Subject: Bomb-disposal robot, wheeled, with gripper arm

Hello,

We are a small firm that builds special vehicles to order, mostly for single police units. They ask for a remote-controlled wheeled robot with an arm, to look at a suspect object and carry it away while the officer stays behind cover. We expect to build 60 a year, each a little different in its extras.

It must pass a 750 mm doorway and turn on the spot. Without the arm it may be 850 mm long. It may weigh 90 kg, and should clear debris 100 mm high. It should drive at 3.5 km/h or more, and climb a 15 degree ramp with the arm folded.

The arm must lift 5 kg at full reach and 10 kg close in. It must pick things off the floor 500 mm ahead of the front wheels, and keep its load up if power fails. With 5 kg held right out, the robot must stay upright on a 10 degree slope. The jaws should open 130 mm and turn a held object without limit, with 12 N m.

The operator needs to see the way ahead, the jaws and the surroundings. If the radio link drops, the robot must stand within a second. It needs an emergency stop to ISO 13850 that a gloved hand can strike.

It works outdoors in rain, dust and mud, for two hours on a charge. The battery must be changed in the field with gloves and no tools.

We have mills, lathes, saws, welding and an assembly bench. Local suppliers do castings, mouldings, extrusions, printed parts, sheet work, gears, springs, circuit boards and coatings.

Regards

**Design reasoning**

## What the arm does to the vehicle

The brief pulls two ways: a short, narrow vehicle, and a load far ahead of it. Five kilograms at 1.26 m from the shoulder make 62 N m. With estimated masses of 8 kg for the boom, 4.5 kg for the forearm and 2 kg for the gripper, the shoulder needs about 150 N m. The elbow needs about 48 N m with the forearm level, and about 79 N m with 10 kg.

The shoulder therefore sits at the rear, 458 mm behind the front axle. The 7.5 kg battery also lies at the rear. Against a place midway between the axles, that adds 7.5 kg × 9.81 × 0.205 m = 15 N m against tipping. The load itself takes 39 N m.

## Layouts weighed

| Choice | Alternative | Why it loses |
|---|---|---|
| Two-link arm, 750 mm boom and 637 mm from elbow to fingertips | One link of 1.26 m | Lowered, it overhangs the nose by 670 mm; at 80° it stands 1.55 m high |
| One motor a side, chain to the rear wheel | A motor of this size at each wheel | Each reaches 283 mm from its axle: the rear ones would pass the rear plate or meet the front ones |
| Wheelbase 371.5 mm | 450 mm, which tips later | Turning on the spot needs 43 N m a side, more than the motor's rated 38 |
| Vehicle turns to aim the arm | Turntable | Another driven axis and more height under the shoulder |
| Gripper motor behind the wrist, rod through it | Motor ahead of the wrist | Endless roll would need a slip ring |

Without a turntable the arm cannot swing sideways in a narrow aisle. I accept that.

## Turning four fixed wheels

The tyres are 13 x 5.00-6, 330 mm across, on a track of 534 mm. With 90 kg in all, friction of 0.7 and evenly loaded wheels, skidding takes 618 N × 0.186 m / 0.534 m × 0.165 m = 35.5 N m a side.

A 300 W brushed gearmotor with a 46:1 hollow-shaft gearbox gives 38 N m, and 75 N m at peak. It sits on the front axle. A 06B chain on two 20-tooth sprockets drives the rear one, so a wheel that loses its grip leaves the torque to the other. The rear housings slide 8 mm in slots, and an eccentric outside the hull tightens the chain.

## Torque and force, axis by axis

| Axis | Needed | Given | Carried by |
|---|---|---|---|
| Drive, each side | 35.5 N m | 38 N m | 25 mm axles, two 6205 bearings each |
| Shoulder | 150 N m | 4,000 N × 120 mm = 480 N m at the worst angle, before friction | 20 mm pin in bronze bushes |
| Elbow | 79 N m | 3,000 N × 38 mm = 114 N m on the shortest lever, before friction | 15 mm shaft in two flange bearings |
| Roll | 12 N m | 10 N m × 44/28 = 15.7 N m, before losses | two double-row angular contact bearings |
| Grip | 98 N of load | about 200 N a finger, estimated | hollow spindle, swivel bearing |

Both arm joints use bought linear actuators with self-locking screws, so the load stays up without power. The shoulder actuator stands 107 mm left of the boom's middle, which leaves the middle free for the folded forearm. The price is an uneven load: at full push the left bush sees 4 kN × 138.5/63 = 8.8 kN, or 26 MPa on the 20 × 17 mm that the boom's sleeve backs. Sintered bronze is commonly rated at about 20 MPa standing and 10 MPa moving. Before release the actuator's current limit must therefore come down: 150 N m takes at most 1.25 kN, which puts 8 MPa on that bush.

The boom is an 80 x 50 x 4 mm tube. Steel levers stand on its sides, and two 12 mm dowels in each, 113 mm apart, carry the lifting load into its walls. The M8 screws clamp.

## Jaws that roll without a cable

A 1,500 N actuator pulls a 15 mm rod through the hollow wrist spindle. The rod moves a brass slider that carries both fingers, and links to the wrist tube shut them. Near the shut position each finger turns 0.0205 rad per millimetre, so the tips press 1,500 / (2 × 153 × 0.0205) = 239 N before friction. At 200 N, 10 kg needs a friction coefficient of 98/400 = 0.25. Wet or muddy metal can offer less, and the object would slip out, so rubber pads 2 mm thick cover each finger's tip and the first 36 mm of the slope behind it. Laid on top, the two would take 4 mm off the opening; they are let into the aluminium and take none.

Thirty millimetres of stroke open the tips to 148 mm. At that end a collar on the rod meets the spindle and takes the actuator's thrust.

## Sixty a year: no moulds or dies

| Pieces | Material | Process and what it asks |
|---|---|---|
| Hull's upright plates, forearm walls | 6061-T6 | laser-cut flat; threads and fits cut afterwards |
| Floor, decks, hatch, trays, chain guards | 5052-H32 | laser-cut, some bent; holes kept off bends or drilled later |
| Boom, shoulder brackets | 6061-T6 | sawn from tube and angle, milled |
| Rails, corner blocks, crossbars | 6061-T6 | mostly sawn bar, drilled in jigs |
| Axles, roll gear and pinion | C45 | turned; the gears are hobbed |
| Hubs | 7075-T6 | turned, keyway broached |
| Levers | S355 | laser-cut |
| Shoulder pin, elbow shaft, spindle, pull rod | stainless 303 | turned |
| Fingers, bearing blocks | 6061-T6 | milled |
| Hoods, keel | PA12 | powder-printed, 2.2 mm walls |
| Slider | brass C360 | turned, then milled |
| Finger pads | nitrile rubber | cut from 2 mm sheet, glued round each tip's corner |

Screws hold the hull together, so no weld pulls the axle seats out of line, and one plate can be changed for a customer's extras.

Wheels, motors, actuators, bearings, chains, cameras, radio, drive controller and battery are bought.

## Power, leads and stopping

The battery holds 25.6 V × 30 Ah = 768 Wh. It slides onto a floating plug at the front of its tray, so no lead crosses its way.

The stop button opens the contactor's coil circuit and sets the three spring brakes, which stops wheels and arm without the microcontroller. Radio, lamps and cameras stay on. Guards 120 mm apart leave room for a gloved palm.

Inside the hull, bent guards keep the leads off the chains. The arm harness runs inside the boom, passes under the elbow and ends at a plug-in block in the forearm. Cameras sit in the nose, above the gripper, and in a pan-tilt dome on the boom.

## Building and servicing it

The hull box comes first, then axles, chains and motors, then electronics, chain guards, mount and decks. Wheels follow. Boom and forearm are built on the bench and pinned in place. Covers, dome and antenna go on last, and the battery slides in.

Dowelled and fitted pairs are reamed together and stay marked sets, so a spare lever or bracket needs fitting. In the workshop the floor comes down with the electronics on it. Chains are tightened from outside, with the rear wheels off.

## Check against the brief

| Target | Result | Verdict |
|---|---|---|
| Doorway 750 mm | 652 mm over the tyres | met |
| Length 850 mm | 731 mm, tyres to switch guards | met |
| 90 kg | estimate 70 kg, possibly 80 | to be weighed |
| Clear 100 mm | 112 mm under the screw heads, on unloaded tyres | to be measured at full weight; met only if they settle less than 12 mm |
| 3.5 km/h | 65 rpm × 1.037 m = 4.0 km/h | met |
| Turn on the spot | 35.5 of 38 N m at a friction of 0.7 | to be tested; friction above 0.75 calls on the motor's peak torque |
| 15° ramp | 19 N m a side at 90 kg | drive met; stability to be tested |
| 5 kg out, 10 kg close in | actuators suffice; 10 kg at 0.40 m ahead of the front axle takes 39 N m, like 5 kg right out | structure and stability with 10 kg to be tested, and the padded grip on wet and muddy objects |
| Floor, 500 mm ahead | about 600 mm | met |
| Load held without power | self-locking screws, roll brake | to be tested |
| 10° slope, 5 kg out | tips at about 16°, estimated | to be tested |
| Jaws 130 mm | 137 to 148 mm across the padded tip flats | met |
| Endless roll, 12 N m | 15 N m after losses | to be tested |
| Three views | nose, gripper, dome | cameras fitted; views to be tested |
| Stand within 1 s | 0.1 s delay, 0.4 s ramp | to be tested |
| Emergency stop | cuts drives, sets brakes | not met until this stop is ramped and the grey plate behind the button is made yellow; then ISO 13850 to be tested |
| Rain, dust, mud | gaskets, seals, drains | to be tested |
| Two hours | 768 Wh / 350 W = 2.2 h | to be tested; 350 W is an assumed average |
| Battery, no tools | six thumb screws and a handle | met without tools; with gloves still open: the screws' heads are 3.5 mm high and the handle leaves 20 mm for the fingers, so taller knobs and a pull strap must come before the glove test |

The weak spot is forward tipping. The controller keeps to 0.3 m/s while the gripper is beyond the nose and ramps its stops, but the stop button sets the brakes without a ramp. Before release, a safety relay must hold contactor and brakes back for 0.4 s, so that the controller can ramp this stop too; the robot then rolls a little further, and the stop has to be tested downhill with 5 kg held out. Its place has yet to be worked out: relays with such a delay are commonly about 22.5 x 100 x 115 mm, while the free corner beside the video encoder is about 80 mm square, and the space under the mount 60 mm long and 50 mm high. Either the electronics move closer together, or force-guided relays with their own delay go onto the control board. The model still lacks this relay. The forearm is shielded and drained, not sealed.

design.py (build123d, millimetres) builds the pieces and their assembly, and ends with product, the parts list, where each made piece names the folder of its shop programs. Its other words: bodies: what moves as one, the first standing still; joins: how the copies of a body hold; joints: a tree, each at 0 in the pose drawn; stops: copies that meet at the end of a range; loops: pins that close a linkage; couples: gears, screws, belts and cables; rolls: how it runs on the floor; cables: drawn only; order: each copy with the way it comes from, and how far; show: about six seconds of the product at work; along: threaded on before the wire is fixed; yearly: how many are made in a year; spec: the ratings, loads, sizes and flows of such a product; drives: what moves each axis; tools: tool points with their payload; tolerances: datums, sizes and fits that matter, by piece. Part 1 of 5:

FILE: design.py
"""Four-wheeled bomb disposal robot with a two-link arm. x is its left, y its rear; the front axle is at y = 0."""

import functools
import math
from contextlib import contextmanager

from build123d import *


SIDES = (1, -1)
CLEAR = {3: 3.4, 4: 4.5, 5: 5.5, 6: 6.6, 8: 9, 10: 11}  # clearance holes
PITCH = {3: 0.5, 4: 0.7, 5: 0.8, 6: 1, 8: 1.25, 10: 1.5, 12: 1.75, 16: 2}
PILOT, M6_HEAD = 2.2, 11  # for 2.9 tapping screws in nylon; counterbore
LEAD, TOMMY = 0.5, 4  # lead-in chamfer; cross hole for the bar that holds a round piece while it is tightened
PRESS, SHAFT_FIT = 0.02, 0.01  # a bearing's seats: N7 under its outer ring, k6 over its bore
BUSH_PRESS, SEAL_PRESS = 0.04, 0.2  # bushes and seals are sold so much over their seats
DOWEL_FIT = 0.02  # a dowel's hole is reamed so much under its size in one piece, and over it in the other
FITTED_HOLE, FITTED_SEAT, FITTED_THREAD = 6.02, 7, 17  # for ISO 7379 screws of 6 as fitted bolts: reamed hole, its depth in the block, depth of the thread
FOAM_T, FOAM_GAP = 3, 2  # as sold, and squeezed

# Hull
HALF, NOSE, TAIL = 200, -128, 520
FLOOR, DECK, MOUNT = 115, 222, 266  # heights of the outer faces
SKIN, SIDE_T, END_T, MOUNT_T = 3, 8, 6, 10
SEAM, STEP = 300, 402  # between the decks; front of the raised mount
INNER, LOW, HIGH, STEP_TOP = HALF - SIDE_T, FLOOR + SKIN, DECK - SKIN, MOUNT - MOUNT_T
MIDDLE, EDGE = (LOW + HIGH) / 2, HALF - SIDE_T / 2
BLOCK_W, BLOCK_T = 54, 22  # corner blocks
BLOCK_Y = (NOSE + END_T + BLOCK_T / 2, TAIL - END_T - BLOCK_T / 2)
END_SCREWS = [(148, -35), (160, 0), (148, 35)]  # x, and height from the middle
BLOCK_SCREWS, STRIP_SCREWS, STRIP_X = (-30, 0, 30), (-15, 15), 182
STRIP_W, STRIP_T = 30, 12
BAR_T, BAR_W, BAR_ROW = 12, 30, 8  # crossbars
BAR_Y, BAR_Z, BAR_SCREWS = (SEAM, STEP - BAR_W / 2), HIGH - BAR_T / 2, (-160, -80, 0, 80, 160)
FRONT_BAR_TO, FRONT_BAR_WIDE, FRONT_BAR_ENDS = -72, -38, (-93, -69, -45)
FRONT_BAR_SCREWS = [(-69, -109), (69, -109)]
WALL_T, WALL_SCREWS, WALL_ENDS = 10, (-150, -90, -30, 30, 90, 150), (218, 238)
FLOOR_Y = (-55, 50, 120, 190, 260, 325, 420, 470)
FRONT_DECK_Y, REAR_DECK_Y, MOUNT_Y = (-55, 11, 80, 150, 215, 278), (322, 364), (430, 465, 500)
FLOOR_SCREWS = [(s * EDGE, y) for s in SIDES for y in FLOOR_Y] + [(s * STRIP_X, y) for s in SIDES for y in BLOCK_Y]
FRONT_DECK_SCREWS = [(s * EDGE, y) for s in SIDES for y in FRONT_DECK_Y] + [(s * STRIP_X, BLOCK_Y[0]) for s in SIDES] + FRONT_BAR_SCREWS + [(x, SEAM - BAR_ROW) for x in BAR_SCREWS]
REAR_DECK_SCREWS = [(s * EDGE, y) for s in SIDES for y in REAR_DECK_Y] + [(x, y + BAR_ROW) for x in BAR_SCREWS for y in BAR_Y]
MOUNT_SCREWS = [(s * EDGE, y) for s in SIDES for y in MOUNT_Y] + [(x, STEP + WALL_T / 2) for x in WALL_SCREWS]
FLOOR_END_SCREWS = [(x, y) for x in WALL_SCREWS for y in (NOSE + END_T / 2, TAIL - END_T / 2)]  # into the edges of nose and rear plate
MOUNT_END_SCREWS = [(x, TAIL - END_T / 2) for x in WALL_SCREWS]
BEZEL_W, BEZEL_H, BEZEL_T, BEZEL_Z, BEZEL_SCREW = 70, 46, 5, 179, 29
BEZEL_RECESS, BEZEL_WINDOW, BEZEL_DEEP, LENS_HOLE = 46, 33, 3, 22
LAMPS, LAMP_EAR, LAMP_LEADS = [(-128, -115), (18, -115)], 31, [(-150, -62), (-12, -62)]
LAMP_SCREWS = [(x + s * LAMP_EAR, y) for x, y in LAMPS for s in (-1, 1)]  # the first goes into a corner block
VENT, VENT_PITCH, GROMMET_HOLE, DECK_HOLE = (-95, -46), 0.75, 8, 10
COVER_AT, COVER_W, COVER_L, COVER_T = (-127, -58), 22, 29, 1.5
PANEL_Z, PANEL_HOLE, STOP_X, SOCKET_X = 233, 22.3, -95, 150  # 22 mm controls in the rear plate
GUARD_T, GUARD_H, GUARD_L, GUARD_SCREWS = 10, 40, 46, (-9, 9)  # they stand further out than button and key
STOP_BAY, KEY_BAY = 120, 60  # clear between the guards; a gloved palm strikes the button (ISO 13850)
KEY_X = STOP_X + (STOP_BAY + KEY_BAY) / 2 + GUARD_T
GUARD_X = (STOP_X - (STOP_BAY + GUARD_T) / 2, *[KEY_X + s * (KEY_BAY + GUARD_T) / 2 for s in (-1, 1)])
WINDOW_HALF, WINDOW_LOW, WINDOW_HIGH = 127, 126, 196  # the battery's way through the rear plate
HATCH_T, HATCH_LAP, HATCH_SCREWS = 4, 12, [(x, z) for x in (-120, 0, 120) for z in (WINDOW_LOW - 4, WINDOW_HIGH + 5.5)]
ARM_SOCKETS = {"Harness": (-136, 432), "Dome": (-146, 468), "Elbow": (-126, 498), "Sensor": (-162, 498)}  # in the mount
M23, M12 = (20, 25, 23, 26, 62), (16, 19, 12, 20, 55)  # connectors: thread in the mount, across flats, coupling thread, the plug's diameter and length
COAX_GLAND = (128, 484)
MOUNT_COVER_AT, MOUNT_COVER_D = (-22, 476), 40
MOUNT_COVER_HOLE = 22

# Wheels and drive; along an axle, sizes run outward from the hull's side
TYRE_D, TYRE_W, RIM_D, BEAD_D, TREAD_PITCHES, LUG_H = 330, 118, 175, 152, 14, 6
AXLE_Z, WHEEL_AT, DISC_AT, DISC_T, WHEEL_PCD = TYRE_D / 2, 67, 10, 4, 76  # DISC_AT: its inner face from the tyre's middle
CHAIN_PITCH, CHAIN_ROLLER, CHAIN_PLATE, TEETH, CHAIN_RUN = 9.525, 6.35, 8.26, 20, 39  # 06B-1
WHEELBASE = CHAIN_RUN * CHAIN_PITCH
SPROCKET_R = CHAIN_PITCH / 2 / math.sin(math.pi / TEETH)
SPROCKET_T, SPROCKET_L, SPROCKET_HUB = 5.3, 28, 46
AXLE_D, AXLE_COLLAR, AXLE_BEARING_D, AXLE_BEARING_W, SPACER_L = 25, 35, 52, 15, 18  # 6205 bearings
COLLAR_LEAD = 1.5  # leaves a face of 32 for the inner ring, and leads the seal's lip on
INNER_BEARING = -9
OUTER_BEARING = INNER_BEARING + AXLE_BEARING_W + SPACER_L
COLLAR_AT, SPROCKET_FACE = OUTER_BEARING + AXLE_BEARING_W, INNER_BEARING - SPACER_L
CLIP_AT, CHAIN_AT = SPROCKET_FACE - SPROCKET_L, SPROCKET_FACE - SPROCKET_T / 2
HOUSING_SPIGOT, HOUSING_D, HOUSING_FLANGE, HOUSING_FLATS, HOUSING_FLANGE_T, HOUSING_END = 62, 64, 108, 84, 8, 52
TAKE_UP = 8  # the rear axles slide back so far, which takes up 16 of chain
HOUSING_SLOTS = [(x, y) for x in (-29, 29) for y in (-34, 34)]
HUB_FROM, HUB_TO, HUB_PILOT, HUB_FLANGE = 54, 96, 44, 94
KEY_W, KEY_H, KEY_L, KEY_DEEP, KEYWAY_DEEP = 8, 7, 25, 4, 3.3  # DIN 6885 A 8 x 7
IDLE_KEYS = ((HUB_FROM + HUB_TO) / 2, SPROCKET_FACE - SPROCKET_L / 2)
DRIVE_KEYS, IDLE_END, DRIVE_END = (*IDLE_KEYS, -90), -59, -110
PILLAR_L, PILLAR_D, PILLAR_THREAD, PILLARS = 50, 14, 15, [(-72, -30), (-72, 30), (72, 0)]
MOTOR_PLATE_T, GEARBOX, GEARBOX_SCREWS = 6, 80, [(x, y) for x in (-30, 30) for y in (-30, 30)]
GEARBOX_AT = -SIDE_T - PILLAR_L - MOTOR_PLATE_T
TENSIONER_D, TENSIONER_L, TENSIONER_THROW, TENSIONER_HOLE = 40, HOUSING_FLANGE_T, TAKE_UP / 2, 8.2
TENSIONER_AT = -(HOUSING_FLANGE + TENSIONER_D) / 2  # its centre, from the rear axle
TENSIONER_BOLT = (WHEELBASE + TENSIONER_AT + TENSIONER_THROW, AXLE_Z)
CASING_T, CASING_R, CASING_TOP, CASING_LOW = 1.5, 1.5, HIGH - BAR_T - 1, LOW + 2  # the chain guards
CASING_FROM, CASING_TO, CASING_IN, CASING_NARROW = -42, 421, 137, 143  # outer faces; it is narrow beside the motor plate
CASING_WALL, CASING_NOTCH = (90, CASING_TO - CASING_T - CASING_R - 0.5), (34, 18)  # the inner wall's ends; its notch over the battery strap's foot
CASING_LEG, CASING_LEG_LOW, CASING_SCREWS = (95, 285), 178, [(y, 188) for y in (110, 270)]  # against the side plate
CLINCH_HOLE = 5.4  # for clinch nuts M4

# Supply and electronics
BATTERY_W, BATTERY_L, BATTERY_H, BATTERY_FROM, BATTERY_PLAY = 250, 202, 68, 290, 1
BATTERY_TO, BATTERY_PLUG = BATTERY_FROM + BATTERY_L, (30, 162)  # x and height of the fixed plug on the tray's lip
PLUG_NOSE, PLUG_LEAD, PLUG_FLOAT = (30, 14, 12), 2, 1.5  # the nose's width, height and depth in the pack; its lead-in; its float each way
PLUG_STUDS, PLUG_STUD_L = [(BATTERY_PLUG[0] + s * 25, BATTERY_PLUG[1]) for s in SIDES], 12
PAD_L, STRAP_H = 100, BATTERY_H + FOAM_GAP
SHEET, SHEET_R, TRAY_LIP, TRAY_END = 2, 2, 56, TAIL - END_T - 1
RIB_W, RIB_T = 20, WINDOW_LOW - SHEET - LOW  # the tray lies level with the window's sill
STRAP_W, STRAP_Y, STRAP_END, STRAP_SCREW = 30, (330, 440), 150, 140
STRAP_SCREWS = [(s * STRAP_SCREW, y) for s in SIDES for y in STRAP_Y]
BUFFER_H, TRAY_T, TRAY_W, TRAY_FROM, TRAY_TO = 15, 4, 104, -46, 284
BUFFERS = [(s * 42, y) for s in SIDES for y in (-37, 275)]
TRAY_TOP = LOW + BUFFER_H + TRAY_T
BOARD_W, BOARD_L, BOARD_T, BOARD_Y, STANDOFF = 100, 150, 1.6, 47, 8
BOARD_HOLES = [(x, y) for x in (-45, 45) for y in (-70, 70)]
SOCKETS = {"motor rail": (-30, 63), "key": (-13, 63), "stop": (2, 63), "contactor": (15, 63), "controller": (27, 63), "left motor": (40, 40), "radio": (40, 14), "shoulder": (40, -45), "harness": (-39, 36),
           "right motor": (-40, 2), "elbow": (-40, -45), "dome": (-40, -21), "angle sensor": (40, -10), "right lamp": (-28, -65), "left lamp": (-13, -65), "video": (14, -65)}
CONTROLLER_Y, CONTROLLER_HOLES = 176, [(x, y) for x in (-44, 44) for y in (-30, 30)]
CONTACTOR_AT, DIODE_AT, SWITCHGEAR_HOLES = (-14, 248), (26, 248), [(0, -23), (0, 23)]
FUSE_AT = (90, 238)  # x and height on the rear plate, over the window
ENCODER_AT, RADIO_AT, CASE_HOLES = (0, -84), (128, 442), [(-48, 0), (48, 0)]

# Shoulder
SHOULDER, BOOM_ANGLE = (0, 458, 309), 36
BRACKET_X, BRACKET_LEG, BRACKET_T, BRACKET_L, BRACKET_R = 43.4, 65, 8, 92, 6
BRACKET_SCREWS = [(x, y) for x in (23, 47) for y in (-32, 32)]  # from the bracket's heel and middle
BRACKET_DOWEL, BRACKET_DOWELS = 8, [(20, 0), (56, 0)]
PIVOT_D, BUSH_D, KEEPER_T, KEEPER_BITE, KEEPER_SCREWS = 20, 26, 3, 3, [(-13, -16), (13, -16)]
PIVOT_HALF = BRACKET_X + BRACKET_T + KEEPER_T + 4
FOOT_PIN, PIN_D, PIN_HOLE, FOOT_SUNK = (107, -97, 268), 12, 12.05, 6.5
FOOT_W, FOOT_H, FOOT_T, FOOT_FROM, FOOT_TO, FOOT_LUG = 48, 20, 6, -29, 25, 26  # lengths from the pin
FOOT_SCREWS, FOOT_SIDE_SCREWS, FOOT_LEAD = [(x, y) for x in (-14, 14) for y in (-11, 9)], [(-22, 12), (18, 12)], (0, -19)
LEAD_SLOT = 14.5  # clears the deck's grommet

# Boom: x runs from the shoulder to the elbow, y up, z to the right
BOOM_L, BOOM_W, BOOM_H, BOOM_WALL, BOOM_ROOT, FORK_TIP = 750, 80, 50, 4, -25, 37
FORK_TOP, FORK_BOTTOM, FORK_R, FORK_HOLE = 700, 580, 6.5, 24  # where the top and bottom walls end; the folded forearm's keel dips into the fork
INSERT_T, INSERT_H, INSERT_TO, INSERT_R = 14, 40, 292, 2
SLEEVE_D, INSERT_PLAY = 30, 2  # the sleeve for the shoulder's bushes; the inserts' holes are so much wider than sleeve and dowels
WIDE = {4: 5.5, 6: 7.5, 8: 10}  # holes for screws that go into the inserts, with room for the tube's tolerance
INSERT_Z = BOOM_W / 2 - BOOM_WALL - INSERT_T / 2
END_PLATE_SCREWS, HARNESS_AT, HARNESS_HOLE, SENSOR_LEAD = (-14, 14), 48, 16, 680
BOOM_DRAIN = 5  # in the end plate, level with the tube's floor: rain that comes in at the fork runs out
LEVER_PIN, LEVER_T, LEVER_SCREWS = (134, 116), 6, [(x, y) for x in (84, 150) for y in (-11, 11)]
LEVER_FROM, LEVER_TO, LEVER_DOWEL, LEVER_DOWEL_L, LEVER_DOWELS = 54, 196, 12, 24, [(65, 0), (178, 0)]  # the dowels carry the lifting moment
LEVER_SHAFT_D, LEVER_HEAD_D, LEVER_HEAD_L, ROD_D = 20, 26, 9, 25
STUB_D, STUB_FILLET = 16, 1.5  # in the actuator's eye
TRUNNION, TRUNNION_BUSH, LUG_T, LUG_FOOT, LUG_SCREWS = (222, 78), 14, 12, 12, (-31, 31)
POST, POST_L, POST_ANGLE, POST_FOOT = 12, 330, 68, (262, -22)
POST_LOW, POST_HIGH = (12, 37), (POST_L - 32, POST_L - 12)
DOME_D, DOME_T, DOME_GAP, DOME_TAB, DOME_DROP, DOME_PCD = 120, 4, 4, 44, 46, 90
DOME_PLATE, DOME_TILT = DOME_D - 2, 20
FLANGE_BOLT, FLANGE_T, ELBOW_D, ELBOW_HALF, ELBOW_SPACER = 26.5, 6.5, 15, 60, 7  # KFL002 bearings
ELBOW_HOLE, CHEEK_HOLE, MAGNET_SEAT = ELBOW_D + 0.02, ELBOW_D + 0.6, (6.1, 3)  # the block alone places the shaft

# Forearm: x runs from the elbow to the gripper, y up, z to the right
ELBOW_ANGLE, ARM_HALF, ARM_T, WRIST_Y = 54, 35, 5, 34
ARM_IN, ARM_LOW, ARM_SEAM, SIDE_TOP, CHEEK_TOP = ARM_HALF - ARM_T, 16, 160, 85, 138
CRANK_PIN, CRANK_T, CRANK_SCREWS = (-88, -38), 5, [(-60, 1), (-94, 1)]
ELBOW_BLOCK_FROM, ELBOW_BLOCK_TO, ELBOW_BLOCK_H, ELBOW_BLOCK_HOLE = -104, 18, 24, 17
RAIL_T, RAIL_H, RAIL_FROM, RAIL_TO, RAIL_Y = 8, 14, 55, 213, (23, 74)
RAIL_SCREWS, KEEL_SCREWS = (63, 97, 134, 172, 205), (80, 160)
CHEEK_PLUGS, SIDE_PLUGS = [(151, 94), (151, 76), (42, 63), (36, 27), (-9, 59), (-9, 44), (-47, 24)], [(266, 66), (268, 21)]  # threads for accessories, closed by short screws
BULKHEADS, BULKHEAD_T, TAB_FROM, TAB_TO = (50, 107), 3, 32, 56
GRIP_PIN, GRIP_TUBE, GRIP_MOTOR_Y, GRIP_ROD_END, GRIP_STROKE = -100, 30, 50, 122, 30
BLOCK_TOP, BELLY_R = 104, 29.5  # bearing blocks
MOTOR_BLOCK, MOTOR_BLOCK_T, MOTOR_BLOCK_SCREWS = 215, 20, [(222, 74), (222, 23)]
FRONT_BLOCK, FRONT_BLOCK_T, FRONT_BLOCK_SCREWS = 272, 28, [(279, 58), (279, 41), (279, 24)]
HOOD_SCREWS, HOOD_TAB_SCREW, REAR_HOOD_SCREWS = [(281, 80), (281, 97)], (153, 130), [(84, 130), (62, 120), (82, 97)]
SPINDLE_D, SPINDLE_BEARING_D, SPINDLE_BEARING_W, BLOCK_BORE, SPINDLE_SPACER = 30, 42, 10, 38, 16  # 3806 angular contact bearings
WRIST_SEAL_D, WRIST_SEAL_BORE, WRIST_SEAL_W = 35, 47, 7
MODULE, GEAR_TEETH, PINION_TEETH, GEAR_W, BACKLASH = 1.25, 44, 28, 12, 0.1
GEAR_AT, GEAR_L, ROLL_MOTOR_Y = MOTOR_BLOCK + SPINDLE_BEARING_W + SPINDLE_SPACER, 25, MODULE * (GEAR_TEETH + PINION_TEETH) / 2
FRONT_BEARING, HOUSING_FRONT = GEAR_AT + GEAR_L + SPINDLE_SPACER, FRONT_BLOCK + FRONT_BLOCK_T
ROLL_MOTOR_D, ROLL_MOTOR_SUNK, ROLL_MOTOR_BOSS, ROLL_MOTOR_PCD, ROLL_SHAFT = 42, 10, 25, 35, 10
PINION_D, PINION_BEARING_D, PINION_BEARING_W, PINION_NECK, PINION_RELIEF = 17, 26, 5, 19, 23  # a 6803 bearing on each side of the teeth
PINION_AT, PINION_PLAY, PINION_BORE = MOTOR_BLOCK + MOTOR_BLOCK_T - PINION_BEARING_W, 0.2, ROLL_SHAFT + 0.1  # it floats on the gearhead's shaft
RELIEF_DEEP, ROLL_MOTOR_SEAT_DEEP = 1.5, 3.5  # under the front bearing's seat; of the gearhead's pilot
ROLL_MOTOR_POCKET, ROLL_MOTOR_SEAT, GRIP_PIN_THREAD, GRIP_PIN_SEAT = ROLL_MOTOR_D + 0.6, ROLL_MOTOR_BOSS + 0.04, 16, 9
HOME = polar(38, 120)  # from the wrist axis
CAMERA, CAMERA_AT, CAMERA_L = 46, (308, 111), 66
WING_T, WING_H, WING_Y, WING_TO, WING_HOLES = 3, 18, 94, 364, (322, 356)
WING_FOOT, WING_FOOT_SCREW = 2, 14  # from the middle
WING_LOW, WING_HIGH, WING_SCREWS = WING_Y - WING_H / 2, WING_Y + WING_H / 2, [(x, WING_Y) for x in WING_HOLES]
HOOD_TOP, HOOD_NOSE, HOOD_NOSE_HALF, HOOD_WALL, HOOD_SHOULDER, HOOD_TAPER = 143, 354, 25.5, 2.2, 109, 225
LID_T, LID_SUNK, LID_INSERT = 1.5, 4, 4
LID_FOAM, LID_LIP, LID_OPENINGS = 2, 1.4, [(231.5, 0), (286.5, 0)]  # the lid squeezes its gasket until it meets the lips round the openings
OPENING_L, OPENING_W, LIP_W = 41, 22, 1.5
LID_FROM, LID_TO, LID_W, LID_SCREWS = 192, 326, 34, [(x, z) for x in (204, 259, 314) for z in (-12, 12)]
KEEL_FROM, KEEL_TO, KEEL_LOW = 28, 184, -10
KEEL_HALF, KEEL_BOSS, JUNCTION_AT, JUNCTION_SCREW = 32, 227.5, 223, 21
KEEL_DRAINS = (36, 160, 250)

# Wrist and gripper, along the forearm from the elbow
TUBE_D, TUBE_BORE, TUBE_FROM, TUBE_TO, COLLAR_BORE = 56, 50, 304, 460, 54
COLLAR_SEAT = COLLAR_BORE - 0.12  # the collar slides on; the keys hold it
TUBE_SLIT, TUBE_SLIT_L = 3, 20
CLAMP_D, CLAMP_FROM, CLAMP_W, CLAMP_EAR, CLAMP_EAR_W, CLAMP_SLIT, CLAMP_SCREW, CLAMP_TURN = 66, TUBE_FROM, 14, 44, 20, 2, 39, -60
COLLAR_FROM, COLLAR_D, COLLAR_PAD, GUIDE_AT, GUIDE_SCREWS, COLLAR_SCREW_TURN = 410, 62, 33, 449, (-4, 4), 40
GUIDE_KEY_W, GUIDE_KEY_H, GUIDE_KEY_L, GUIDE_KEY_AT = 6, 8, 16, 21  # two keys that guide the slider; their inner faces lie so far from the axis
GUIDE_FIT, GUIDE_W, GUIDE_DEEP = 0.04, GUIDE_KEY_W + 0.1, 4.2  # their play in tube and collar; the slider's keyways
LINK_LUG, LINK_BASE, LINK_D, LINK_T, LINK_FLAT, LINK_PIN = 12, (430, 46), 8, 6, 12, 4
SLIDER_FROM, SLIDER_WEB, SLIDER_SLOT, SLIDER_TO, SLIDER_D = 408, 452, 468, 504, 49.9
FINGER_AT, FINGER_PIN, FINGER_W, FINGER_LAP, FINGER_L, KNUCKLE = 484, 8, 20, 22, 153, (80, 53)
FINGER_BACK, FINGER_FACE, SERRATIONS = [(24, 21), (102, 50)], [(52, 10), (102, 34)], 7
STRAP_PINS, FINGER_STRAP_T = [(54, 21.5), (97, 40)], 3
LINK_L = math.dist((FINGER_AT + KNUCKLE[0], KNUCKLE[1]), LINK_BASE)
PULL_ROD_D, SWIVEL_BEARING, SWIVEL_BEARING_D, SWIVEL_BEARING_W, SWIVEL_D, SWIVEL_TO = 15, 155, 30, 14, 36, 173  # 3200 angular contact bearing
SPINDLE_FROM, SPINDLE_FLOOR, SPINDLE_TO, SPINDLE_BORE, SPINDLE_COLLAR, SPINDLE_FLANGE = 210, 309, 335, 16, 33.4, 59
PULL_ROD_THREAD, SWIVEL_THREAD, SLIDER_SUNK = 15, 16, 6.5
PULL_ROD_FLATS, FLATS_AT, FLATS_L = 13, 188, 12  # a spanner holds the rod from below, with the keel off
STOP_COLLAR_TO, STOP_COLLAR_D, STOP_COLLAR_T, STOP_COLLAR_NECK = SPINDLE_FROM - GRIP_STROKE, 20, 3.5, 16  # it meets the spindle's end when the gripper is open
FINGER_HOLE, LINK_HOLE, LINK_EYE, LAP_PLAY = FINGER_PIN + 0.05, LINK_PIN + 0.05, LINK_PIN + 0.02, 0.05
SLIDER_HOLE, SPOT_FACE = FINGER_PIN + 0.02, 14
FINGER_PIN_HALF, FINGER_BOSS, FINGER_HOLES = 23.5, 14, [(38, 15), (111, 35), (128, 20)]
FINGER_SCREW, CLIP_FLAT = (119.5, 27.5), 8  # the flat under the pin's clip begins so far behind the pin
FINGER_PAD_T, FINGER_PAD_L = 2, 36  # rubber round each tip's corner; its length on the slope behind the tip

# Antenna, upward from the mount
ANTENNA, ANTENNA_FLANGE, ANTENNA_FLANGE_T, ANTENNA_PCD, ANTENNA_THREAD = (166, 452), 56, 10, 40, 16
SPRING_L, COUPLING_D, COUPLING_L, COUPLING_SOCKET, MAST_D, MAST_L, WHIP_L = 72, 30, 29, 12, 25, 132, 471
MAST_AT = ANTENNA_FLANGE_T + SPRING_L + COUPLING_L - COUPLING_SOCKET
MAST_BORE, MAST_LEAD = 19, 28
COAX_BOW, COAX_BOW_TURN, COAX_BOW_Z = 100, 134, (52, 108)  # the coaxial lead's slack, behind the spring: enough for the whip to lie flat to any side
N_THREAD, N_PITCH, N_HIGH, N_MATED, HEAD_WALL, HEAD_ROOM = 15.9, 1.058, 17, 7, 4, 22.5  # N connector, 5/8-24 UNEF, through the mast's head

BASE = (Align.CENTER, Align.CENTER, Align.MIN)
X, Y, Z = Vector(1, 0, 0), Vector(0, 1, 0), Vector(0, 0, 1)


def polar(radius, angle, centre=(0, 0)):
    return (centre[0] + radius * math.cos(math.radians(angle)), centre[1] + radius * math.sin(math.radians(angle)))


def circle_of(pcd, count=4, start=45):
    return [polar(pcd / 2, start + 360 * k / count) for k in range(count)]


def shifted(points, by):
    return [(p[0] + by[0], p[1] + by[1]) for p in points]


def outline(*corners):
    """A closed outline; a corner's third number rounds it."""
    with BuildSketch() as sketch:
        Polygon(*[c[:2] for c in corners], align=None)
        for corner in corners:
            if len(corner) > 2:
                fillet(sketch.vertices().sort_by_distance(corner[:2])[0], corner[2])
    return sketch.sketch


def broken(section):
    """A half section (r, z) with its square corners chamfered by their third number; a negative one is a fillet's radius."""
    points = []
    for before, corner, after in zip(section[-1:] + section[:-1], section, section[1:] + section[:1]):
        here = Vector(corner[:2])
        if len(corner) > 2 and corner[2] > 0:
            points += [tuple(here + (Vector(p[:2]) - here).normalized() * corner[2])[:2] for p in (before, after)]
        else:
            points.append((*corner[:2], *[-r for r in corner[2:]]))
    return points


def turned(section):
    return Plane.XZ * outline(*broken(section))


def ring(bore, outside, length, edge=0.3):
    return [(bore / 2, 0, edge), (outside / 2, 0, edge), (outside / 2, length, edge), (bore / 2, length, edge)]


def holes(d, depth, way, points):
    """Holes that enter the piece at the points and run that way."""
    with Locations(*[Plane(p, z_dir=way).location for p in points]):
        Cylinder(d / 2, depth, align=BASE, mode=Mode.SUBTRACT)


def through(d, points):
    with Locations(*[tuple(p) for p in points]):
        Cylinder(d / 2, 400, mode=Mode.SUBTRACT)


def seat(d, z, depth, at=(0, 0)):
    """A bore with a lead-in, from the face at z; a negative depth runs down."""
    way = math.copysign(1, depth)
    with Locations(Plane((*at, z), z_dir=Z * way).location):
        Cylinder(d / 2, abs(depth), align=BASE, mode=Mode.SUBTRACT)
        Cone(d / 2 + LEAD, d / 2, LEAD, align=BASE, mode=Mode.SUBTRACT)


def pin_holes(d, length, way, points):
    """Fitting holes right through, with a lead-in at each end."""
    holes(d, length, way, points)
    with Locations(*[Plane(Vector(p) + way * along, z_dir=way * s).location for p in points for along, s in ((0, 1), (length, -1))]):
        Cone(d / 2 + LEAD, d / 2, LEAD, align=BASE, mode=Mode.SUBTRACT)


def fitted_holes(way, points):
    """Reamed seats for fitted screws, with the thread below them."""
    holes(FITTED_HOLE, FITTED_SEAT, way, points)
    holes(5, FITTED_THREAD, way, points)


def level(points, z):
    return [(*p[:2], z) for p in points]


def box(x0, x1, y0, y1, z0, z1, mode=Mode.ADD):
    with Locations(((x0 + x1) / 2, (y0 + y1) / 2, (z0 + z1) / 2)):
        return Box(abs(x1 - x0), abs(y1 - y0), abs(z1 - z0), mode=mode)


def barrel(d, length, way, point):
    with Locations(Plane(point, z_dir=way).location):
        Cylinder(d / 2, length, align=BASE)


def gear_outline(teeth):
    """Involute teeth of 20 degrees; one tooth stands on +x."""
    pitch = MODULE * teeth / 2
    base, root, tip = pitch * math.cos(math.radians(20)), pitch - 1.25 * MODULE, pitch + MODULE
    involute = lambda r: math.degrees(math.sqrt((r / base) ** 2 - 1) - math.acos(base / r))
    half = lambda r: math.degrees((math.pi * MODULE / 2 - BACKLASH) / (2 * pitch)) + involute(pitch) - involute(max(r, base))
    with BuildSketch() as sketch:
        with BuildLine():
            for k in range(teeth):
                turn = 360 * k / teeth
                for side in SIDES:
                    ThreePointArc(*[polar(r, turn + side * half(r)) for r in (root, pitch, tip)])
                Line(polar(tip, turn - half(tip)), polar(tip, turn + half(tip)))
                Line(polar(root, turn + half(root)), polar(root, turn + 360 / teeth - half(root)))
        make_face()
    return sketch.sketch


# ---------------------------------------------------------------- hull

def axle_slot():
    with BuildSketch() as slot, Locations((WHEELBASE + TAKE_UP / 2, AXLE_Z)):
        SlotCenterToCenter(TAKE_UP, HOUSING_SPIGOT + 0.2)
    return slot.sketch


def make_side_plate():
    """x is the robot's y, y its height."""
    with BuildPart() as plate:
        extrude(outline((NOSE + END_T, LOW), (TAIL - END_T, LOW), (TAIL - END_T, STEP_TOP), (STEP, STEP_TOP), (STEP, HIGH), (NOSE + END_T, HIGH)), SIDE_T, Z)
        pin_holes(HOUSING_SPIGOT, SIDE_T, Z, [(0, AXLE_Z, 0)])
        extrude(axle_slot(), SIDE_T, Z, mode=Mode.SUBTRACT)
        for y in (0, WHEELBASE + TAKE_UP / 2):
            through(6, shifted(HOUSING_SLOTS, (y, AXLE_Z)))
        through(CLEAR[6], SIDE_SCREWS + shifted(PILLARS, (0, AXLE_Z)))
        through(CLEAR[5], BAR_ENDS + [(STEP + WALL_T / 2, z) for z in WALL_ENDS])
        through(8, [TENSIONER_BOLT])
        through(CLEAR[4], CASING_SCREWS)
        holes(4, 12, Y, [(y, LOW, SIDE_T / 2) for y in FLOOR_Y])
        holes(4, 12, -Y, [(y, HIGH, SIDE_T / 2) for y in FRONT_DECK_Y + REAR_DECK_Y])
        holes(4, 13, -Y, [(y, STEP_TOP, SIDE_T / 2) for y in MOUNT_Y])
    return plate.part


SIDE_SCREWS = [(y, MIDDLE + z) for y in BLOCK_Y for z in BLOCK_SCREWS]
BAR_ENDS = [(y, BAR_Z) for y in (*FRONT_BAR_ENDS, *[y + s * BAR_ROW for y in BAR_Y for s in SIDES])]
PLATE_SCREWS = [(s * x, MIDDLE + z) for s in SIDES for x, z in END_SCREWS]
PLATE_STRIP_HOLES = [(s * STRIP_X, MIDDLE + z) for s in SIDES for z in STRIP_SCREWS]


def make_nose_plate():
    with BuildPart() as plate:
        box(-HALF, HALF, LOW, HIGH, 0, END_T)
        through(CLEAR[8], PLATE_SCREWS)
        through(CLEAR[4], PLATE_STRIP_HOLES)
        through(LENS_HOLE, [(0, BEZEL_Z)])
        through(CLEAR[3], [(s * BEZEL_SCREW, BEZEL_Z) for s in SIDES])
        holes(3, 8, Y, [(x, LOW, END_T / 2) for x in WALL_SCREWS])
    return plate.part


GUARD_HOLES = [(x, PANEL_Z + z) for x in GUARD_X for z in GUARD_SCREWS]
FUSE_HOLES = [(FUSE_AT[0] + y, FUSE_AT[1]) for x, y in SWITCHGEAR_HOLES]


def rounded_box(x0, x1, y0, y1, r):
    return outline((x0, y0, r), (x1, y0, r), (x1, y1, r), (x0, y1, r))


def make_rear_plate():
    with BuildPart() as plate:
        box(-HALF, HALF, LOW, STEP_TOP, 0, END_T)
        through(CLEAR[8], PLATE_SCREWS)
        through(CLEAR[4], PLATE_STRIP_HOLES)
        through(PANEL_HOLE, [(STOP_X, PANEL_Z), (KEY_X, PANEL_Z)])
        through(16, [(SOCKET_X, PANEL_Z)])  # M16 x 1.5 for the charging socket
        extrude(rounded_box(-WINDOW_HALF, WINDOW_HALF, WINDOW_LOW, WINDOW_HIGH, 3), END_T, Z, mode=Mode.SUBTRACT)
        through(CLEAR[5], GUARD_HOLES)
        through(4, HATCH_SCREWS + FUSE_HOLES)
        holes(3, WINDOW_LOW - LOW, Y, [(x, LOW, END_T / 2) for x in WALL_SCREWS])
        holes(3, 7, -Y, [(x, STEP_TOP, END_T / 2) for x in WALL_SCREWS])
    return plate.part


def make_hatch_sheet(thick):
    half = WINDOW_HALF + HATCH_LAP
    with BuildPart() as sheet:
        extrude(rounded_box(-half, half, FLOOR, WINDOW_HIGH + HATCH_LAP + 1, 6), thick, Z)
        through(CLEAR[4], HATCH_SCREWS)
    return sheet.part


def make_battery_hatch():
    return make_hatch_sheet(HATCH_T)


def make_hatch_gasket():
    """It lines the whole hatch: it seals round the window, and by the handle it keeps the battery pressed onto its plug."""
    return make_hatch_sheet(FOAM_T)


def make_switch_guard():
    """x runs rearward from the rear plate."""
    with BuildPart() as guard:
        extrude(outline((0, -GUARD_H / 2), (GUARD_L, -GUARD_H / 4, 6), (GUARD_L, GUARD_H / 4, 6), (0, GUARD_H / 2)), GUARD_T, Z)
        holes(5, 11.5, X, [(0, z, GUARD_T / 2) for z in GUARD_SCREWS])
    return guard.part


def make_corner_block():
    """x as in the robot; it is the same either way up."""
    high = (HIGH - LOW) / 2
    with BuildPart() as block:
        box(INNER - BLOCK_W, INNER, -BLOCK_T / 2, BLOCK_T / 2, -high, high)
        holes(8, BLOCK_T, Y, [(x, -BLOCK_T / 2, z) for x, z in END_SCREWS])
        holes(CLEAR[4], BLOCK_T, Y, [(STRIP_X, -BLOCK_T / 2, z) for z in STRIP_SCREWS])
        holes(6, 16, -X, [(INNER, 0, z) for z in BLOCK_SCREWS])
        for s in SIDES:
            holes(4, 12, -Z * s, [(STRIP_X, 0, s * high)])
            holes(3, 7, -Z * s, [(-LAMP_SCREWS[0][0], LAMP_SCREWS[0][1] - BLOCK_Y[0], s * high)])  # for the right lamp
    return block.part


def make_corner_strip():
    with BuildPart() as strip:
        box(HALF - STRIP_W, HALF, -STRIP_T, 0, -(HIGH - LOW) / 2 - SKIN, (HIGH - LOW) / 2 + SKIN)
        holes(4, 8.5, -Y, [(STRIP_X, 0, z) for z in STRIP_SCREWS])
    return strip.part


def make_floor():
    """In the workshop it comes down with the electronics, and lays open the motors and chains."""
    with BuildPart() as floor:
        box(-HALF, HALF, NOSE, TAIL, 0, SKIN)
        through(CLEAR[4], FLOOR_SCREWS + BUFFERS)
        through(CLEAR[3], FLOOR_END_SCREWS)
        through(CLEAR[5], STRAP_SCREWS)
        through(3, shifted(CASE_HOLES, ENCODER_AT))
    return floor.part


def make_floor_rib():
    with BuildPart() as rib:
        Box(2 * STRAP_END, RIB_W, RIB_T, align=BASE)
        through(CLEAR[5], [(s * STRAP_SCREW, 0) for s in SIDES])
    return rib.part


def make_front_deck():
    with BuildPart() as deck:
        box(-HALF, HALF, NOSE, SEAM - 0.3, 0, SKIN)
        through(CLEAR[4], FRONT_DECK_SCREWS)
        through(CLEAR[6], shifted(FOOT_SCREWS, FOOT_PIN))
        through(DECK_HOLE, [*LAMP_LEADS, *shifted([FOOT_LEAD], FOOT_PIN), COVER_AT])
        through(CLEAR[3], LAMP_SCREWS)
        through(6, [VENT])  # M6 x 0.75
    return deck.part


def make_deck_cover():
    """It closes a spare hole for an accessory's lead."""
    with BuildPart() as cover:
        with BuildSketch():
            RectangleRounded(COVER_W, COVER_L, 2)
        extrude(amount=COVER_T)
    return cover.part


def make_rear_deck():
    with BuildPart() as deck:
        box(-HALF, HALF, SEAM + 0.3, STEP - 0.3, 0, SKIN)
        through(CLEAR[4], REAR_DECK_SCREWS)
    return deck.part


def make_front_crossbar():
    """It is wide under the actuator's foot and at both ends, where it passes the foot's tipping moment to the sides."""
    notch_x, notch_y = INNER - BLOCK_W - 1, NOSE + END_T + BLOCK_T + 1
    back = [(INNER, FRONT_BAR_WIDE), (60, FRONT_BAR_WIDE, 20), (26, FRONT_BAR_TO, 20), (-162, FRONT_BAR_TO, 6), (-162, FRONT_BAR_WIDE, 6), (-INNER, FRONT_BAR_WIDE)]
    with BuildPart() as bar:
        extrude(outline((-notch_x, NOSE + END_T), (notch_x, NOSE + END_T), (notch_x, notch_y), (INNER, notch_y), *back, (-INNER, notch_y), (-notch_x, notch_y)), BAR_T, Z)
        through(6, shifted(FOOT_SCREWS, FOOT_PIN))
        with BuildSketch(), Locations((FOOT_PIN[0], NOSE + END_T)):
            SlotCenterToCenter(2 * (FOOT_PIN[1] + FOOT_LEAD[1] - NOSE - END_T), LEAD_SLOT, rotation=90)
        extrude(amount=BAR_T, mode=Mode.SUBTRACT)
        through(4, FRONT_BAR_SCREWS)
        holes(3, 7, -Z, [(*p, BAR_T) for p in LAMP_SCREWS[1:]])
        for s in SIDES:
            holes(5, 15, -X * s, [(s * INNER, y, BAR_T / 2) for y in FRONT_BAR_ENDS])
    return bar.part


def make_crossbar():
    with BuildPart() as bar:
        Box(2 * INNER, BAR_W, BAR_T)
        through(4, [(x, s * BAR_ROW) for x in BAR_SCREWS for s in SIDES])
        for s in SIDES:
            holes(5, 15, -X * s, [(s * INNER, y * BAR_ROW, 0) for y in SIDES])
    return bar.part


def make_step_wall():
    with BuildPart() as wall:
        box(-INNER, INNER, -WALL_T / 2, WALL_T / 2, HIGH - BAR_T, STEP_TOP)
        holes(4, 13, -Z, [(x, 0, STEP_TOP) for x in WALL_SCREWS])
        for s in SIDES:
            holes(5, 15, -X * s, [(s * INNER, 0, z) for z in WALL_ENDS])
    return wall.part


MOUNT_BRACKET_SCREWS, MOUNT_DOWELS = ([(s * (BRACKET_X + x), SHOULDER[1] + y) for s in SIDES for x, y in points] for points in (BRACKET_SCREWS, BRACKET_DOWELS))
CONNECTORS = {name: M23 if name == "Harness" else M12 for name in ARM_SOCKETS}


def make_mount_plate():
    with BuildPart() as plate:
        box(-HALF, HALF, STEP, TAIL, 0, MOUNT_T)
        through(CLEAR[4], MOUNT_SCREWS)
        through(CLEAR[3], MOUNT_END_SCREWS)
        through(6, MOUNT_BRACKET_SCREWS)
        through(BRACKET_DOWEL - DOWEL_FIT, MOUNT_DOWELS)
        through(4, shifted(circle_of(ANTENNA_PCD), ANTENNA))
        through(3, shifted(CASE_HOLES, RADIO_AT))
        through(MOUNT_COVER_HOLE, [MOUNT_COVER_AT])
        through(12, [COAX_GLAND])  # this thread and the sockets' have a pitch of 1.5
        for name, place in ARM_SOCKETS.items():
            through(CONNECTORS[name][0], [place])
    return plate.part


def make_mount_cover():
    """It closes a spare hole for an accessory's connector."""
    with BuildPart() as cover:
        Cylinder(MOUNT_COVER_D / 2, COVER_T, align=BASE)
    return cover.part


def make_camera_bezel():
    with BuildPart() as bezel:
        with BuildSketch():
            RectangleRounded(BEZEL_W, BEZEL_H, 2)
        extrude(amount=BEZEL_T)
        with BuildSketch(Plane.XY.offset(BEZEL_T)) as recess:
            Circle(BEZEL_RECESS / 2)
            Rectangle(BEZEL_RECESS, BEZEL_WINDOW, mode=Mode.INTERSECT)
            fillet(recess.vertices(), 3.5)
        extrude(amount=-BEZEL_DEEP, mode=Mode.SUBTRACT)
        through(LENS_HOLE, [(0, 0)])
        through(CLEAR[3], [(s * BEZEL_SCREW, 0) for s in SIDES])
    return bezel.part


# ---------------------------------------------------------------- wheel drive

def axle_housing_section():
    bore, spigot, flange, body = (AXLE_BEARING_D - PRESS) / 2, HOUSING_SPIGOT / 2 - 0.02, HOUSING_FLANGE / 2, HOUSING_D / 2
    back, groove = INNER_BEARING - 4, 27.5  # DIN 472 52 x 2
    return [(bore - 3, back, 0.3), (spigot, back, LEAD), (spigot, 0), (flange, 0, 0.3), (flange, HOUSING_FLANGE_T, LEAD), (body, HOUSING_FLANGE_T), (body, HOUSING_END, 1),
            (bore, HOUSING_END, 0.8), (bore, COLLAR_AT + 2.15), (groove, COLLAR_AT + 2.15), (groove, COLLAR_AT), (bore, COLLAR_AT), (bore, INNER_BEARING), (bore - 3, INNER_BEARING)]


def make_axle_housing():
    with BuildPart() as housing:
        revolve(turned(axle_housing_section()), Axis.Z)
        Box(2 * HOUSING_FLANGE, HOUSING_FLATS, 4 * HOUSING_END, mode=Mode.INTERSECT)
        with BuildSketch(), Locations(*HOUSING_SLOTS):
            SlotCenterToCenter(TAKE_UP, CLEAR[6])
        extrude(amount=HOUSING_FLANGE_T, mode=Mode.SUBTRACT)
    return housing.part


def axle_section(end):
    r, tight, groove, nose = AXLE_D / 2, (AXLE_D + SHAFT_FIT) / 2, 11.95, HUB_TO - 0.5  # DIN 471 25 x 1.2
    return [(0, end), (tight, end, 1), (tight, CLIP_AT - 1.3), (groove, CLIP_AT - 1.3), (groove, CLIP_AT), (tight, CLIP_AT), (tight, COLLAR_AT), (AXLE_COLLAR / 2, COLLAR_AT, COLLAR_LEAD),
            (AXLE_COLLAR / 2, HUB_FROM, 0.3), (r, HUB_FROM), (r, nose, 1), (5, nose), (5, nose - 28), (0, nose - 28)]


def keyway(shaft, at):
    return Plane((shaft / 2 - KEY_DEEP, 0, at), x_dir=Z, z_dir=X) * SlotOverall(KEY_L, KEY_W, mode=Mode.PRIVATE)


def make_axle(end, keys):
    slots = [keyway(AXLE_D, at) for at in keys]
    with BuildPart() as axle:
        revolve(turned(axle_section(end)), Axis.Z)
        for slot in slots:
            extrude(slot, KEY_H, X, mode=Mode.SUBTRACT)
    return axle.part


def make_drive_axle():
    return make_axle(DRIVE_END, DRIVE_KEYS)


def make_idle_axle():
    return make_axle(IDLE_END, IDLE_KEYS)


def make_round(section):
    with BuildPart() as piece:
        revolve(turned(section), Axis.Z)
    return piece.part


AXLE_SPACER = ring(AXLE_D + 0.1, 32, SPACER_L)


def make_axle_spacer():
    return make_round(AXLE_SPACER)


def wheel_hub_section():
    face, bore, pilot, flange = WHEEL_AT + DISC_AT, AXLE_D / 2 + 0.01, HUB_PILOT / 2, HUB_FLANGE / 2
    return [(bore, HUB_FROM, LEAD), (pilot, HUB_FROM, LEAD), (pilot, face - 14), (pilot + 2, face - 12), (flange, face - 12, LEAD), (flange, face, LEAD), (pilot, face), (pilot, HUB_TO, 1), (bore, HUB_TO, LEAD)]


def make_wheel_hub():
    with BuildPart() as hub:
        revolve(turned(wheel_hub_section()), Axis.Z)
        box(0, AXLE_D / 2 + KEYWAY_DEEP, -KEY_W / 2, KEY_W / 2, HUB_FROM, HUB_TO, Mode.SUBTRACT)
        through(8, circle_of(WHEEL_PCD))
    return hub.part


def make_motor_plate():
    high, long = GEARBOX / 2, 84
    with BuildPart() as plate:
        extrude(outline((-long, -high, 6), (50, -high, 6), (long, -12, 6), (long, 12, 6), (50, high, 6), (-long, high, 6)), MOTOR_PLATE_T, Z)
        through(42, [(0, 0)])
        through(CLEAR[6], GEARBOX_SCREWS + PILLARS)
    return plate.part


MOTOR_PILLAR = [(3, 0), (PILLAR_D / 2, 0, LEAD), (PILLAR_D / 2, PILLAR_L, LEAD), (3, PILLAR_L), (3, PILLAR_L - PILLAR_THREAD), (0, PILLAR_L - PILLAR_THREAD), (0, PILLAR_THREAD), (3, PILLAR_THREAD)]


def make_motor_pillar():
    return make_round(MOTOR_PILLAR)


CHAIN_TENSIONER = [(0, 0), (TENSIONER_D / 2, 0, LEAD), (TENSIONER_D / 2, TENSIONER_L, LEAD), (0, TENSIONER_L)]


def make_chain_tensioner():
    """An eccentric: turned about its bolt with a tommy bar, it pushes the loosened rear axle housing back along its slots."""
    with BuildPart() as eccentric:
        revolve(turned(CHAIN_TENSIONER), Axis.Z)
        through(TENSIONER_HOLE, [(TENSIONER_THROW, 0)])
        holes(TOMMY, 14, X, [(-TENSIONER_D / 2, 0, TENSIONER_L / 2)])
    return eccentric.part


CASING_BEND = CASING_T + CASING_R


def casing_top():
    """The flat between the chain guard's four bends."""
    inner, outer, front, rear = CASING_IN + CASING_BEND, INNER - CASING_BEND, CASING_FROM + CASING_BEND, CASING_TO - CASING_BEND
    return outline((CASING_NARROW, front), (outer, front), (outer, rear), (inner, rear), (inner, CASING_WALL[0]), (CASING_NARROW, CASING_WALL[0]))


def casing_flange(face, out, low):
    """The section of a flange that is bent down from the top; out is the way that its outer face looks."""
    start, inside, under = face - out * CASING_BEND, face - out * CASING_T, CASING_TOP - CASING_T
    with BuildSketch() as section:
        with BuildLine():
            Line((start, under), (start, CASING_TOP))
            RadiusArc((start, CASING_TOP), (face, CASING_TOP - CASING_BEND), out * CASING_BEND)
            Polyline((face, CASING_TOP - CASING_BEND), (face, low), (inside, low), (inside, CASING_TOP - CASING_BEND))
            RadiusArc((inside, CASING_TOP - CASING_BEND), (start, under), -out * CASING_R)
        make_face()
    return section.sketch


CASING_FLAPS = [(CASING_FROM, -1, CASING_NARROW), (CASING_TO, 1, CASING_IN + CASING_BEND + 0.5)]  # face, the way it looks, inner edge

def make_left_chain_guard():
    """In the robot's coordinates. With floor, side plate and motor plate it shuts the chain and both sprockets off from the leads."""
    notch_w, notch_h = CASING_NOTCH
    with BuildPart() as guard:
        extrude(Pos(0, 0, CASING_TOP) * casing_top(), CASING_T, -Z)
        for face, out, low, (start, end) in ((CASING_IN, -1, CASING_LOW, CASING_WALL), (INNER, 1, CASING_LEG_LOW, CASING_LEG)):
            extrude(Plane.XZ.offset(-start) * casing_flange(face, out, low), end - start, Y)
        for face, out, edge in CASING_FLAPS:
            extrude(Plane.YZ.offset(edge) * casing_flange(face, out, CASING_LOW), INNER - CASING_BEND - edge, X)
        box(CASING_IN, CASING_IN + CASING_T, STRAP_Y[0] - notch_w / 2, STRAP_Y[0] + notch_w / 2, CASING_LOW, CASING_LOW + notch_h, Mode.SUBTRACT)
        holes(CLINCH_HOLE, CASING_T, -X, [(INNER, *p) for p in CASING_SCREWS])
    return guard.part


def make_right_chain_guard():
    left = make_left_chain_guard()
    with BuildPart() as guard:
        mirror(left, Plane.YZ)
    return guard.part


# ---------------------------------------------------------------- battery and electronics

STRAP_HALF = BATTERY_W / 2 + BATTERY_PLAY  # inside
LIP_FRONT, PLUG_HIGH = BATTERY_FROM - SHEET, BATTERY_PLUG[1] - LOW - RIB_T  # the plug's height over the tray's underside
PLUG_WINDOW = [size + 2 * PLUG_FLOAT for size in PLUG_NOSE[:2]]


def make_battery_tray():
    """The battery slides in from the rear, up to the lip and onto the plug that looks through it."""
    front, r = LIP_FRONT, SHEET_R
    with BuildPart() as tray:
        angle = outline((front, TRAY_LIP), (front, 0, r + SHEET), (TRAY_END, 0), (TRAY_END, SHEET), (BATTERY_FROM, SHEET, r), (BATTERY_FROM, TRAY_LIP))
        extrude(Plane.YZ * angle, BATTERY_W / 2, both=True)
        for y in STRAP_Y:
            box(-STRAP_END, STRAP_END, y - STRAP_W / 2, y + STRAP_W / 2, 0, SHEET)
        through(CLEAR[5], STRAP_SCREWS)
        with Locations((BATTERY_PLUG[0], front, PLUG_HIGH)):
            Box(PLUG_WINDOW[0], 2 * SHEET, PLUG_WINDOW[1], mode=Mode.SUBTRACT)
        holes(4, SHEET, Y, [(x, front, PLUG_HIGH) for x, z in PLUG_STUDS])  # for clinch studs
    return tray.part


def make_battery_strap():
    t, r = SHEET, SHEET_R
    under = [(STRAP_END, 0), (STRAP_HALF, 0, r + t), (STRAP_HALF, STRAP_H, r)]
    over = [(STRAP_HALF + t, STRAP_H + t, r + t), (STRAP_HALF + t, t, r), (STRAP_END, t)]
    other = lambda corners: [(-c[0], *c[1:]) for c in corners[::-1]]
    with BuildPart() as strap:
        extrude(Plane.XZ * outline(*under, *other(under), *other(over), *over), STRAP_W / 2, both=True)
        through(CLEAR[5], [(s * STRAP_SCREW, 0) for s in SIDES])
    return strap.part


def make_electronics_tray():
    with BuildPart() as tray:
        extrude(outline(*[(s * TRAY_W / 2, y, 5) for s, y in ((-1, TRAY_FROM), (1, TRAY_FROM), (1, TRAY_TO), (-1, TRAY_TO))]), TRAY_T, Z)
        through(CLEAR[4], BUFFERS)
        through(3, shifted(BOARD_HOLES, (0, BOARD_Y)))
        through(4, shifted(CONTROLLER_HOLES, (0, CONTROLLER_Y)) + shifted(SWITCHGEAR_HOLES, CONTACTOR_AT) + shifted(SWITCHGEAR_HOLES, DIODE_AT))
    return tray.part


def make_control_board():
    with BuildPart() as board:
        Box(BOARD_W, BOARD_L, BOARD_T, align=BASE)
        through(3.2, BOARD_HOLES)
    return board.part


# ---------------------------------------------------------------- shoulder

PIVOT_H = SHOULDER[2] - MOUNT


def make_shoulder_bracket():
    with BuildPart() as bracket:
        upright = outline((-BRACKET_L / 2, 0), (BRACKET_L / 2, 0), (BRACKET_L / 2, BRACKET_LEG, BRACKET_R), (-BRACKET_L / 2, BRACKET_LEG, BRACKET_R))
        extrude(Plane.YZ * upright, BRACKET_T, X)
        box(0, BRACKET_LEG, -BRACKET_L / 2, BRACKET_L / 2, 0, BRACKET_T)
        through(CLEAR[6], BRACKET_SCREWS)
        through(BRACKET_DOWEL + DOWEL_FIT, BRACKET_DOWELS)
        pin_holes(PIVOT_D, BRACKET_T, X, [(0, 0, PIVOT_H)])
        holes(4, BRACKET_T, X, [(0, y, PIVOT_H + z) for y, z in KEEPER_SCREWS])
    return bracket.part


SHOULDER_PIN = [(0, -PIVOT_HALF), (PIVOT_D / 2 - 0.025, -PIVOT_HALF, 1), (PIVOT_D / 2 - 0.025, PIVOT_HALF, 1), (0, PIVOT_HALF)]
KEEPER_SLOT = (BRACKET_X + BRACKET_T - 0.1, BRACKET_X + BRACKET_T + KEEPER_T + 0.3)


def make_shoulder_pin():
    with BuildPart() as pin:
        revolve(turned(SHOULDER_PIN), Axis.Z)
        for s in SIDES:
            box(-PIVOT_D, PIVOT_D, -PIVOT_D, KEEPER_BITE - PIVOT_D / 2, s * KEEPER_SLOT[0], s * KEEPER_SLOT[1], Mode.SUBTRACT)
    return pin.part


def make_keeper_plate():
    top = KEEPER_BITE - PIVOT_D / 2 - 0.1
    with BuildPart() as keeper:
        extrude(outline((-21, -24, 3), (21, -24, 3), (21, top, 3), (-21, top, 3)), KEEPER_T, Z)
        through(CLEAR[4], KEEPER_SCREWS)
    return keeper.part


def make_foot_block():
    with BuildPart() as block:
        box(-FOOT_W / 2, FOOT_W / 2, FOOT_FROM, FOOT_TO, 0, FOOT_H)
        through(CLEAR[6], FOOT_SCREWS)
        holes(M6_HEAD, FOOT_SUNK, -Z, [(*p, FOOT_H) for p in FOOT_SCREWS])
        with BuildSketch(), Locations((FOOT_LEAD[0], FOOT_FROM)):
            SlotCenterToCenter(2 * (FOOT_LEAD[1] - FOOT_FROM), LEAD_SLOT, rotation=90)
        extrude(amount=FOOT_H, mode=Mode.SUBTRACT)
        for s in SIDES:
            fitted_holes(-X * s, [(s * FOOT_W / 2, y, z) for y, z in FOOT_SIDE_SCREWS])
    return block.part


def make_foot_cheek():
    high = FOOT_PIN[2] - DECK
    with BuildPart() as cheek:
        extrude(outline((FOOT_FROM, 0), (FOOT_TO, 0), (13, high + 20, 12), (FOOT_FROM, high + 20, 8)), FOOT_T, Z)
        pin_holes(PIN_HOLE, FOOT_T, Z, [(0, high, 0)])
        through(FITTED_HOLE, FOOT_SIDE_SCREWS)
    return cheek.part


FOOT_SPACER = ring(PIN_D + 0.2, 22, (FOOT_W - FOOT_LUG) / 2 - 0.2)


def make_foot_spacer():
    return make_round(FOOT_SPACER)


# ---------------------------------------------------------------- boom

POST_SCREWS = [polar(at, POST_ANGLE, POST_FOOT) for at in POST_LOW]


def make_boom():
    inside, round_at = BOOM_W / 2 - BOOM_WALL, BOOM_L + FORK_TIP - BOOM_H / 2
    with BuildPart() as boom:
        with BuildSketch():
            with Locations((BOOM_ROOT, 0)):
                Rectangle(round_at - BOOM_ROOT, BOOM_H, align=(Align.MIN, Align.CENTER))
            with Locations((round_at, 0)):
                Circle(BOOM_H / 2)
        extrude(amount=BOOM_W / 2, both=True)
        box(BOOM_ROOT, 2 * BOOM_L, BOOM_WALL - BOOM_H / 2, BOOM_H / 2 - BOOM_WALL, -inside, inside, Mode.SUBTRACT)
        for s, start in ((1, FORK_TOP), (-1, FORK_BOTTOM)):
            mouth = outline((start, -inside, FORK_R), (2 * BOOM_L, -inside), (2 * BOOM_L, inside), (start, inside, FORK_R))
            extrude(Plane.XZ * mouth, BOOM_H, Y * s, mode=Mode.SUBTRACT)
        pin_holes(SLEEVE_D, BOOM_W, Z, [(0, 0, -BOOM_W / 2)])
        pin_holes(LEVER_DOWEL + DOWEL_FIT, BOOM_W, Z, level(LEVER_DOWELS, -BOOM_W / 2))
        through(FORK_HOLE, [(BOOM_L, 0)])
        through(6, [(BOOM_L + s * FLANGE_BOLT, 0) for s in SIDES])  # for clinch studs
        through(WIDE[8], LEVER_SCREWS)
        holes(WIDE[4], BOOM_WALL, -Z, [(*p, BOOM_W / 2) for p in POST_SCREWS])
        holes(GROMMET_HOLE, BOOM_WALL, -Z, [(SENSOR_LEAD, 0, BOOM_W / 2)])
        holes(WIDE[6], BOOM_WALL, -Y, [(TRUNNION[0] + x, BOOM_H / 2, s * INSERT_Z) for x in LUG_SCREWS for s in SIDES])
        holes(HARNESS_HOLE, BOOM_WALL, -Y, [(HARNESS_AT, BOOM_H / 2, 0)])
    return boom.part


def make_boom_insert():
    """A nut bar with rounded edges, which finds its own place in the tube's corner."""
    top = BOOM_H / 2 - BOOM_WALL
    with BuildPart() as insert:
        with BuildSketch(Plane.YZ.offset(BOOM_ROOT)), Locations((top - INSERT_H / 2, 0)):
            RectangleRounded(INSERT_H, INSERT_T, INSERT_R)
        extrude(amount=INSERT_TO - BOOM_ROOT)
        through(SLEEVE_D + INSERT_PLAY, [(0, 0)])
        through(LEVER_DOWEL + INSERT_PLAY, LEVER_DOWELS)
        through(8, LEVER_SCREWS)
        through(4, POST_SCREWS)
        holes(6, 18, -Y, [(TRUNNION[0] + x, top, 0) for x in LUG_SCREWS])
        holes(4, 11, X, [(BOOM_ROOT, y, 0) for y in END_PLATE_SCREWS])
    return insert.part


SHOULDER_SLEEVE = ring(BUSH_D, SLEEVE_D + 0.04, BOOM_W, LEAD)


def make_shoulder_sleeve():
    """Pressed through both walls of the boom, it holds the two bushes in one bore."""
    return make_round(SHOULDER_SLEEVE)
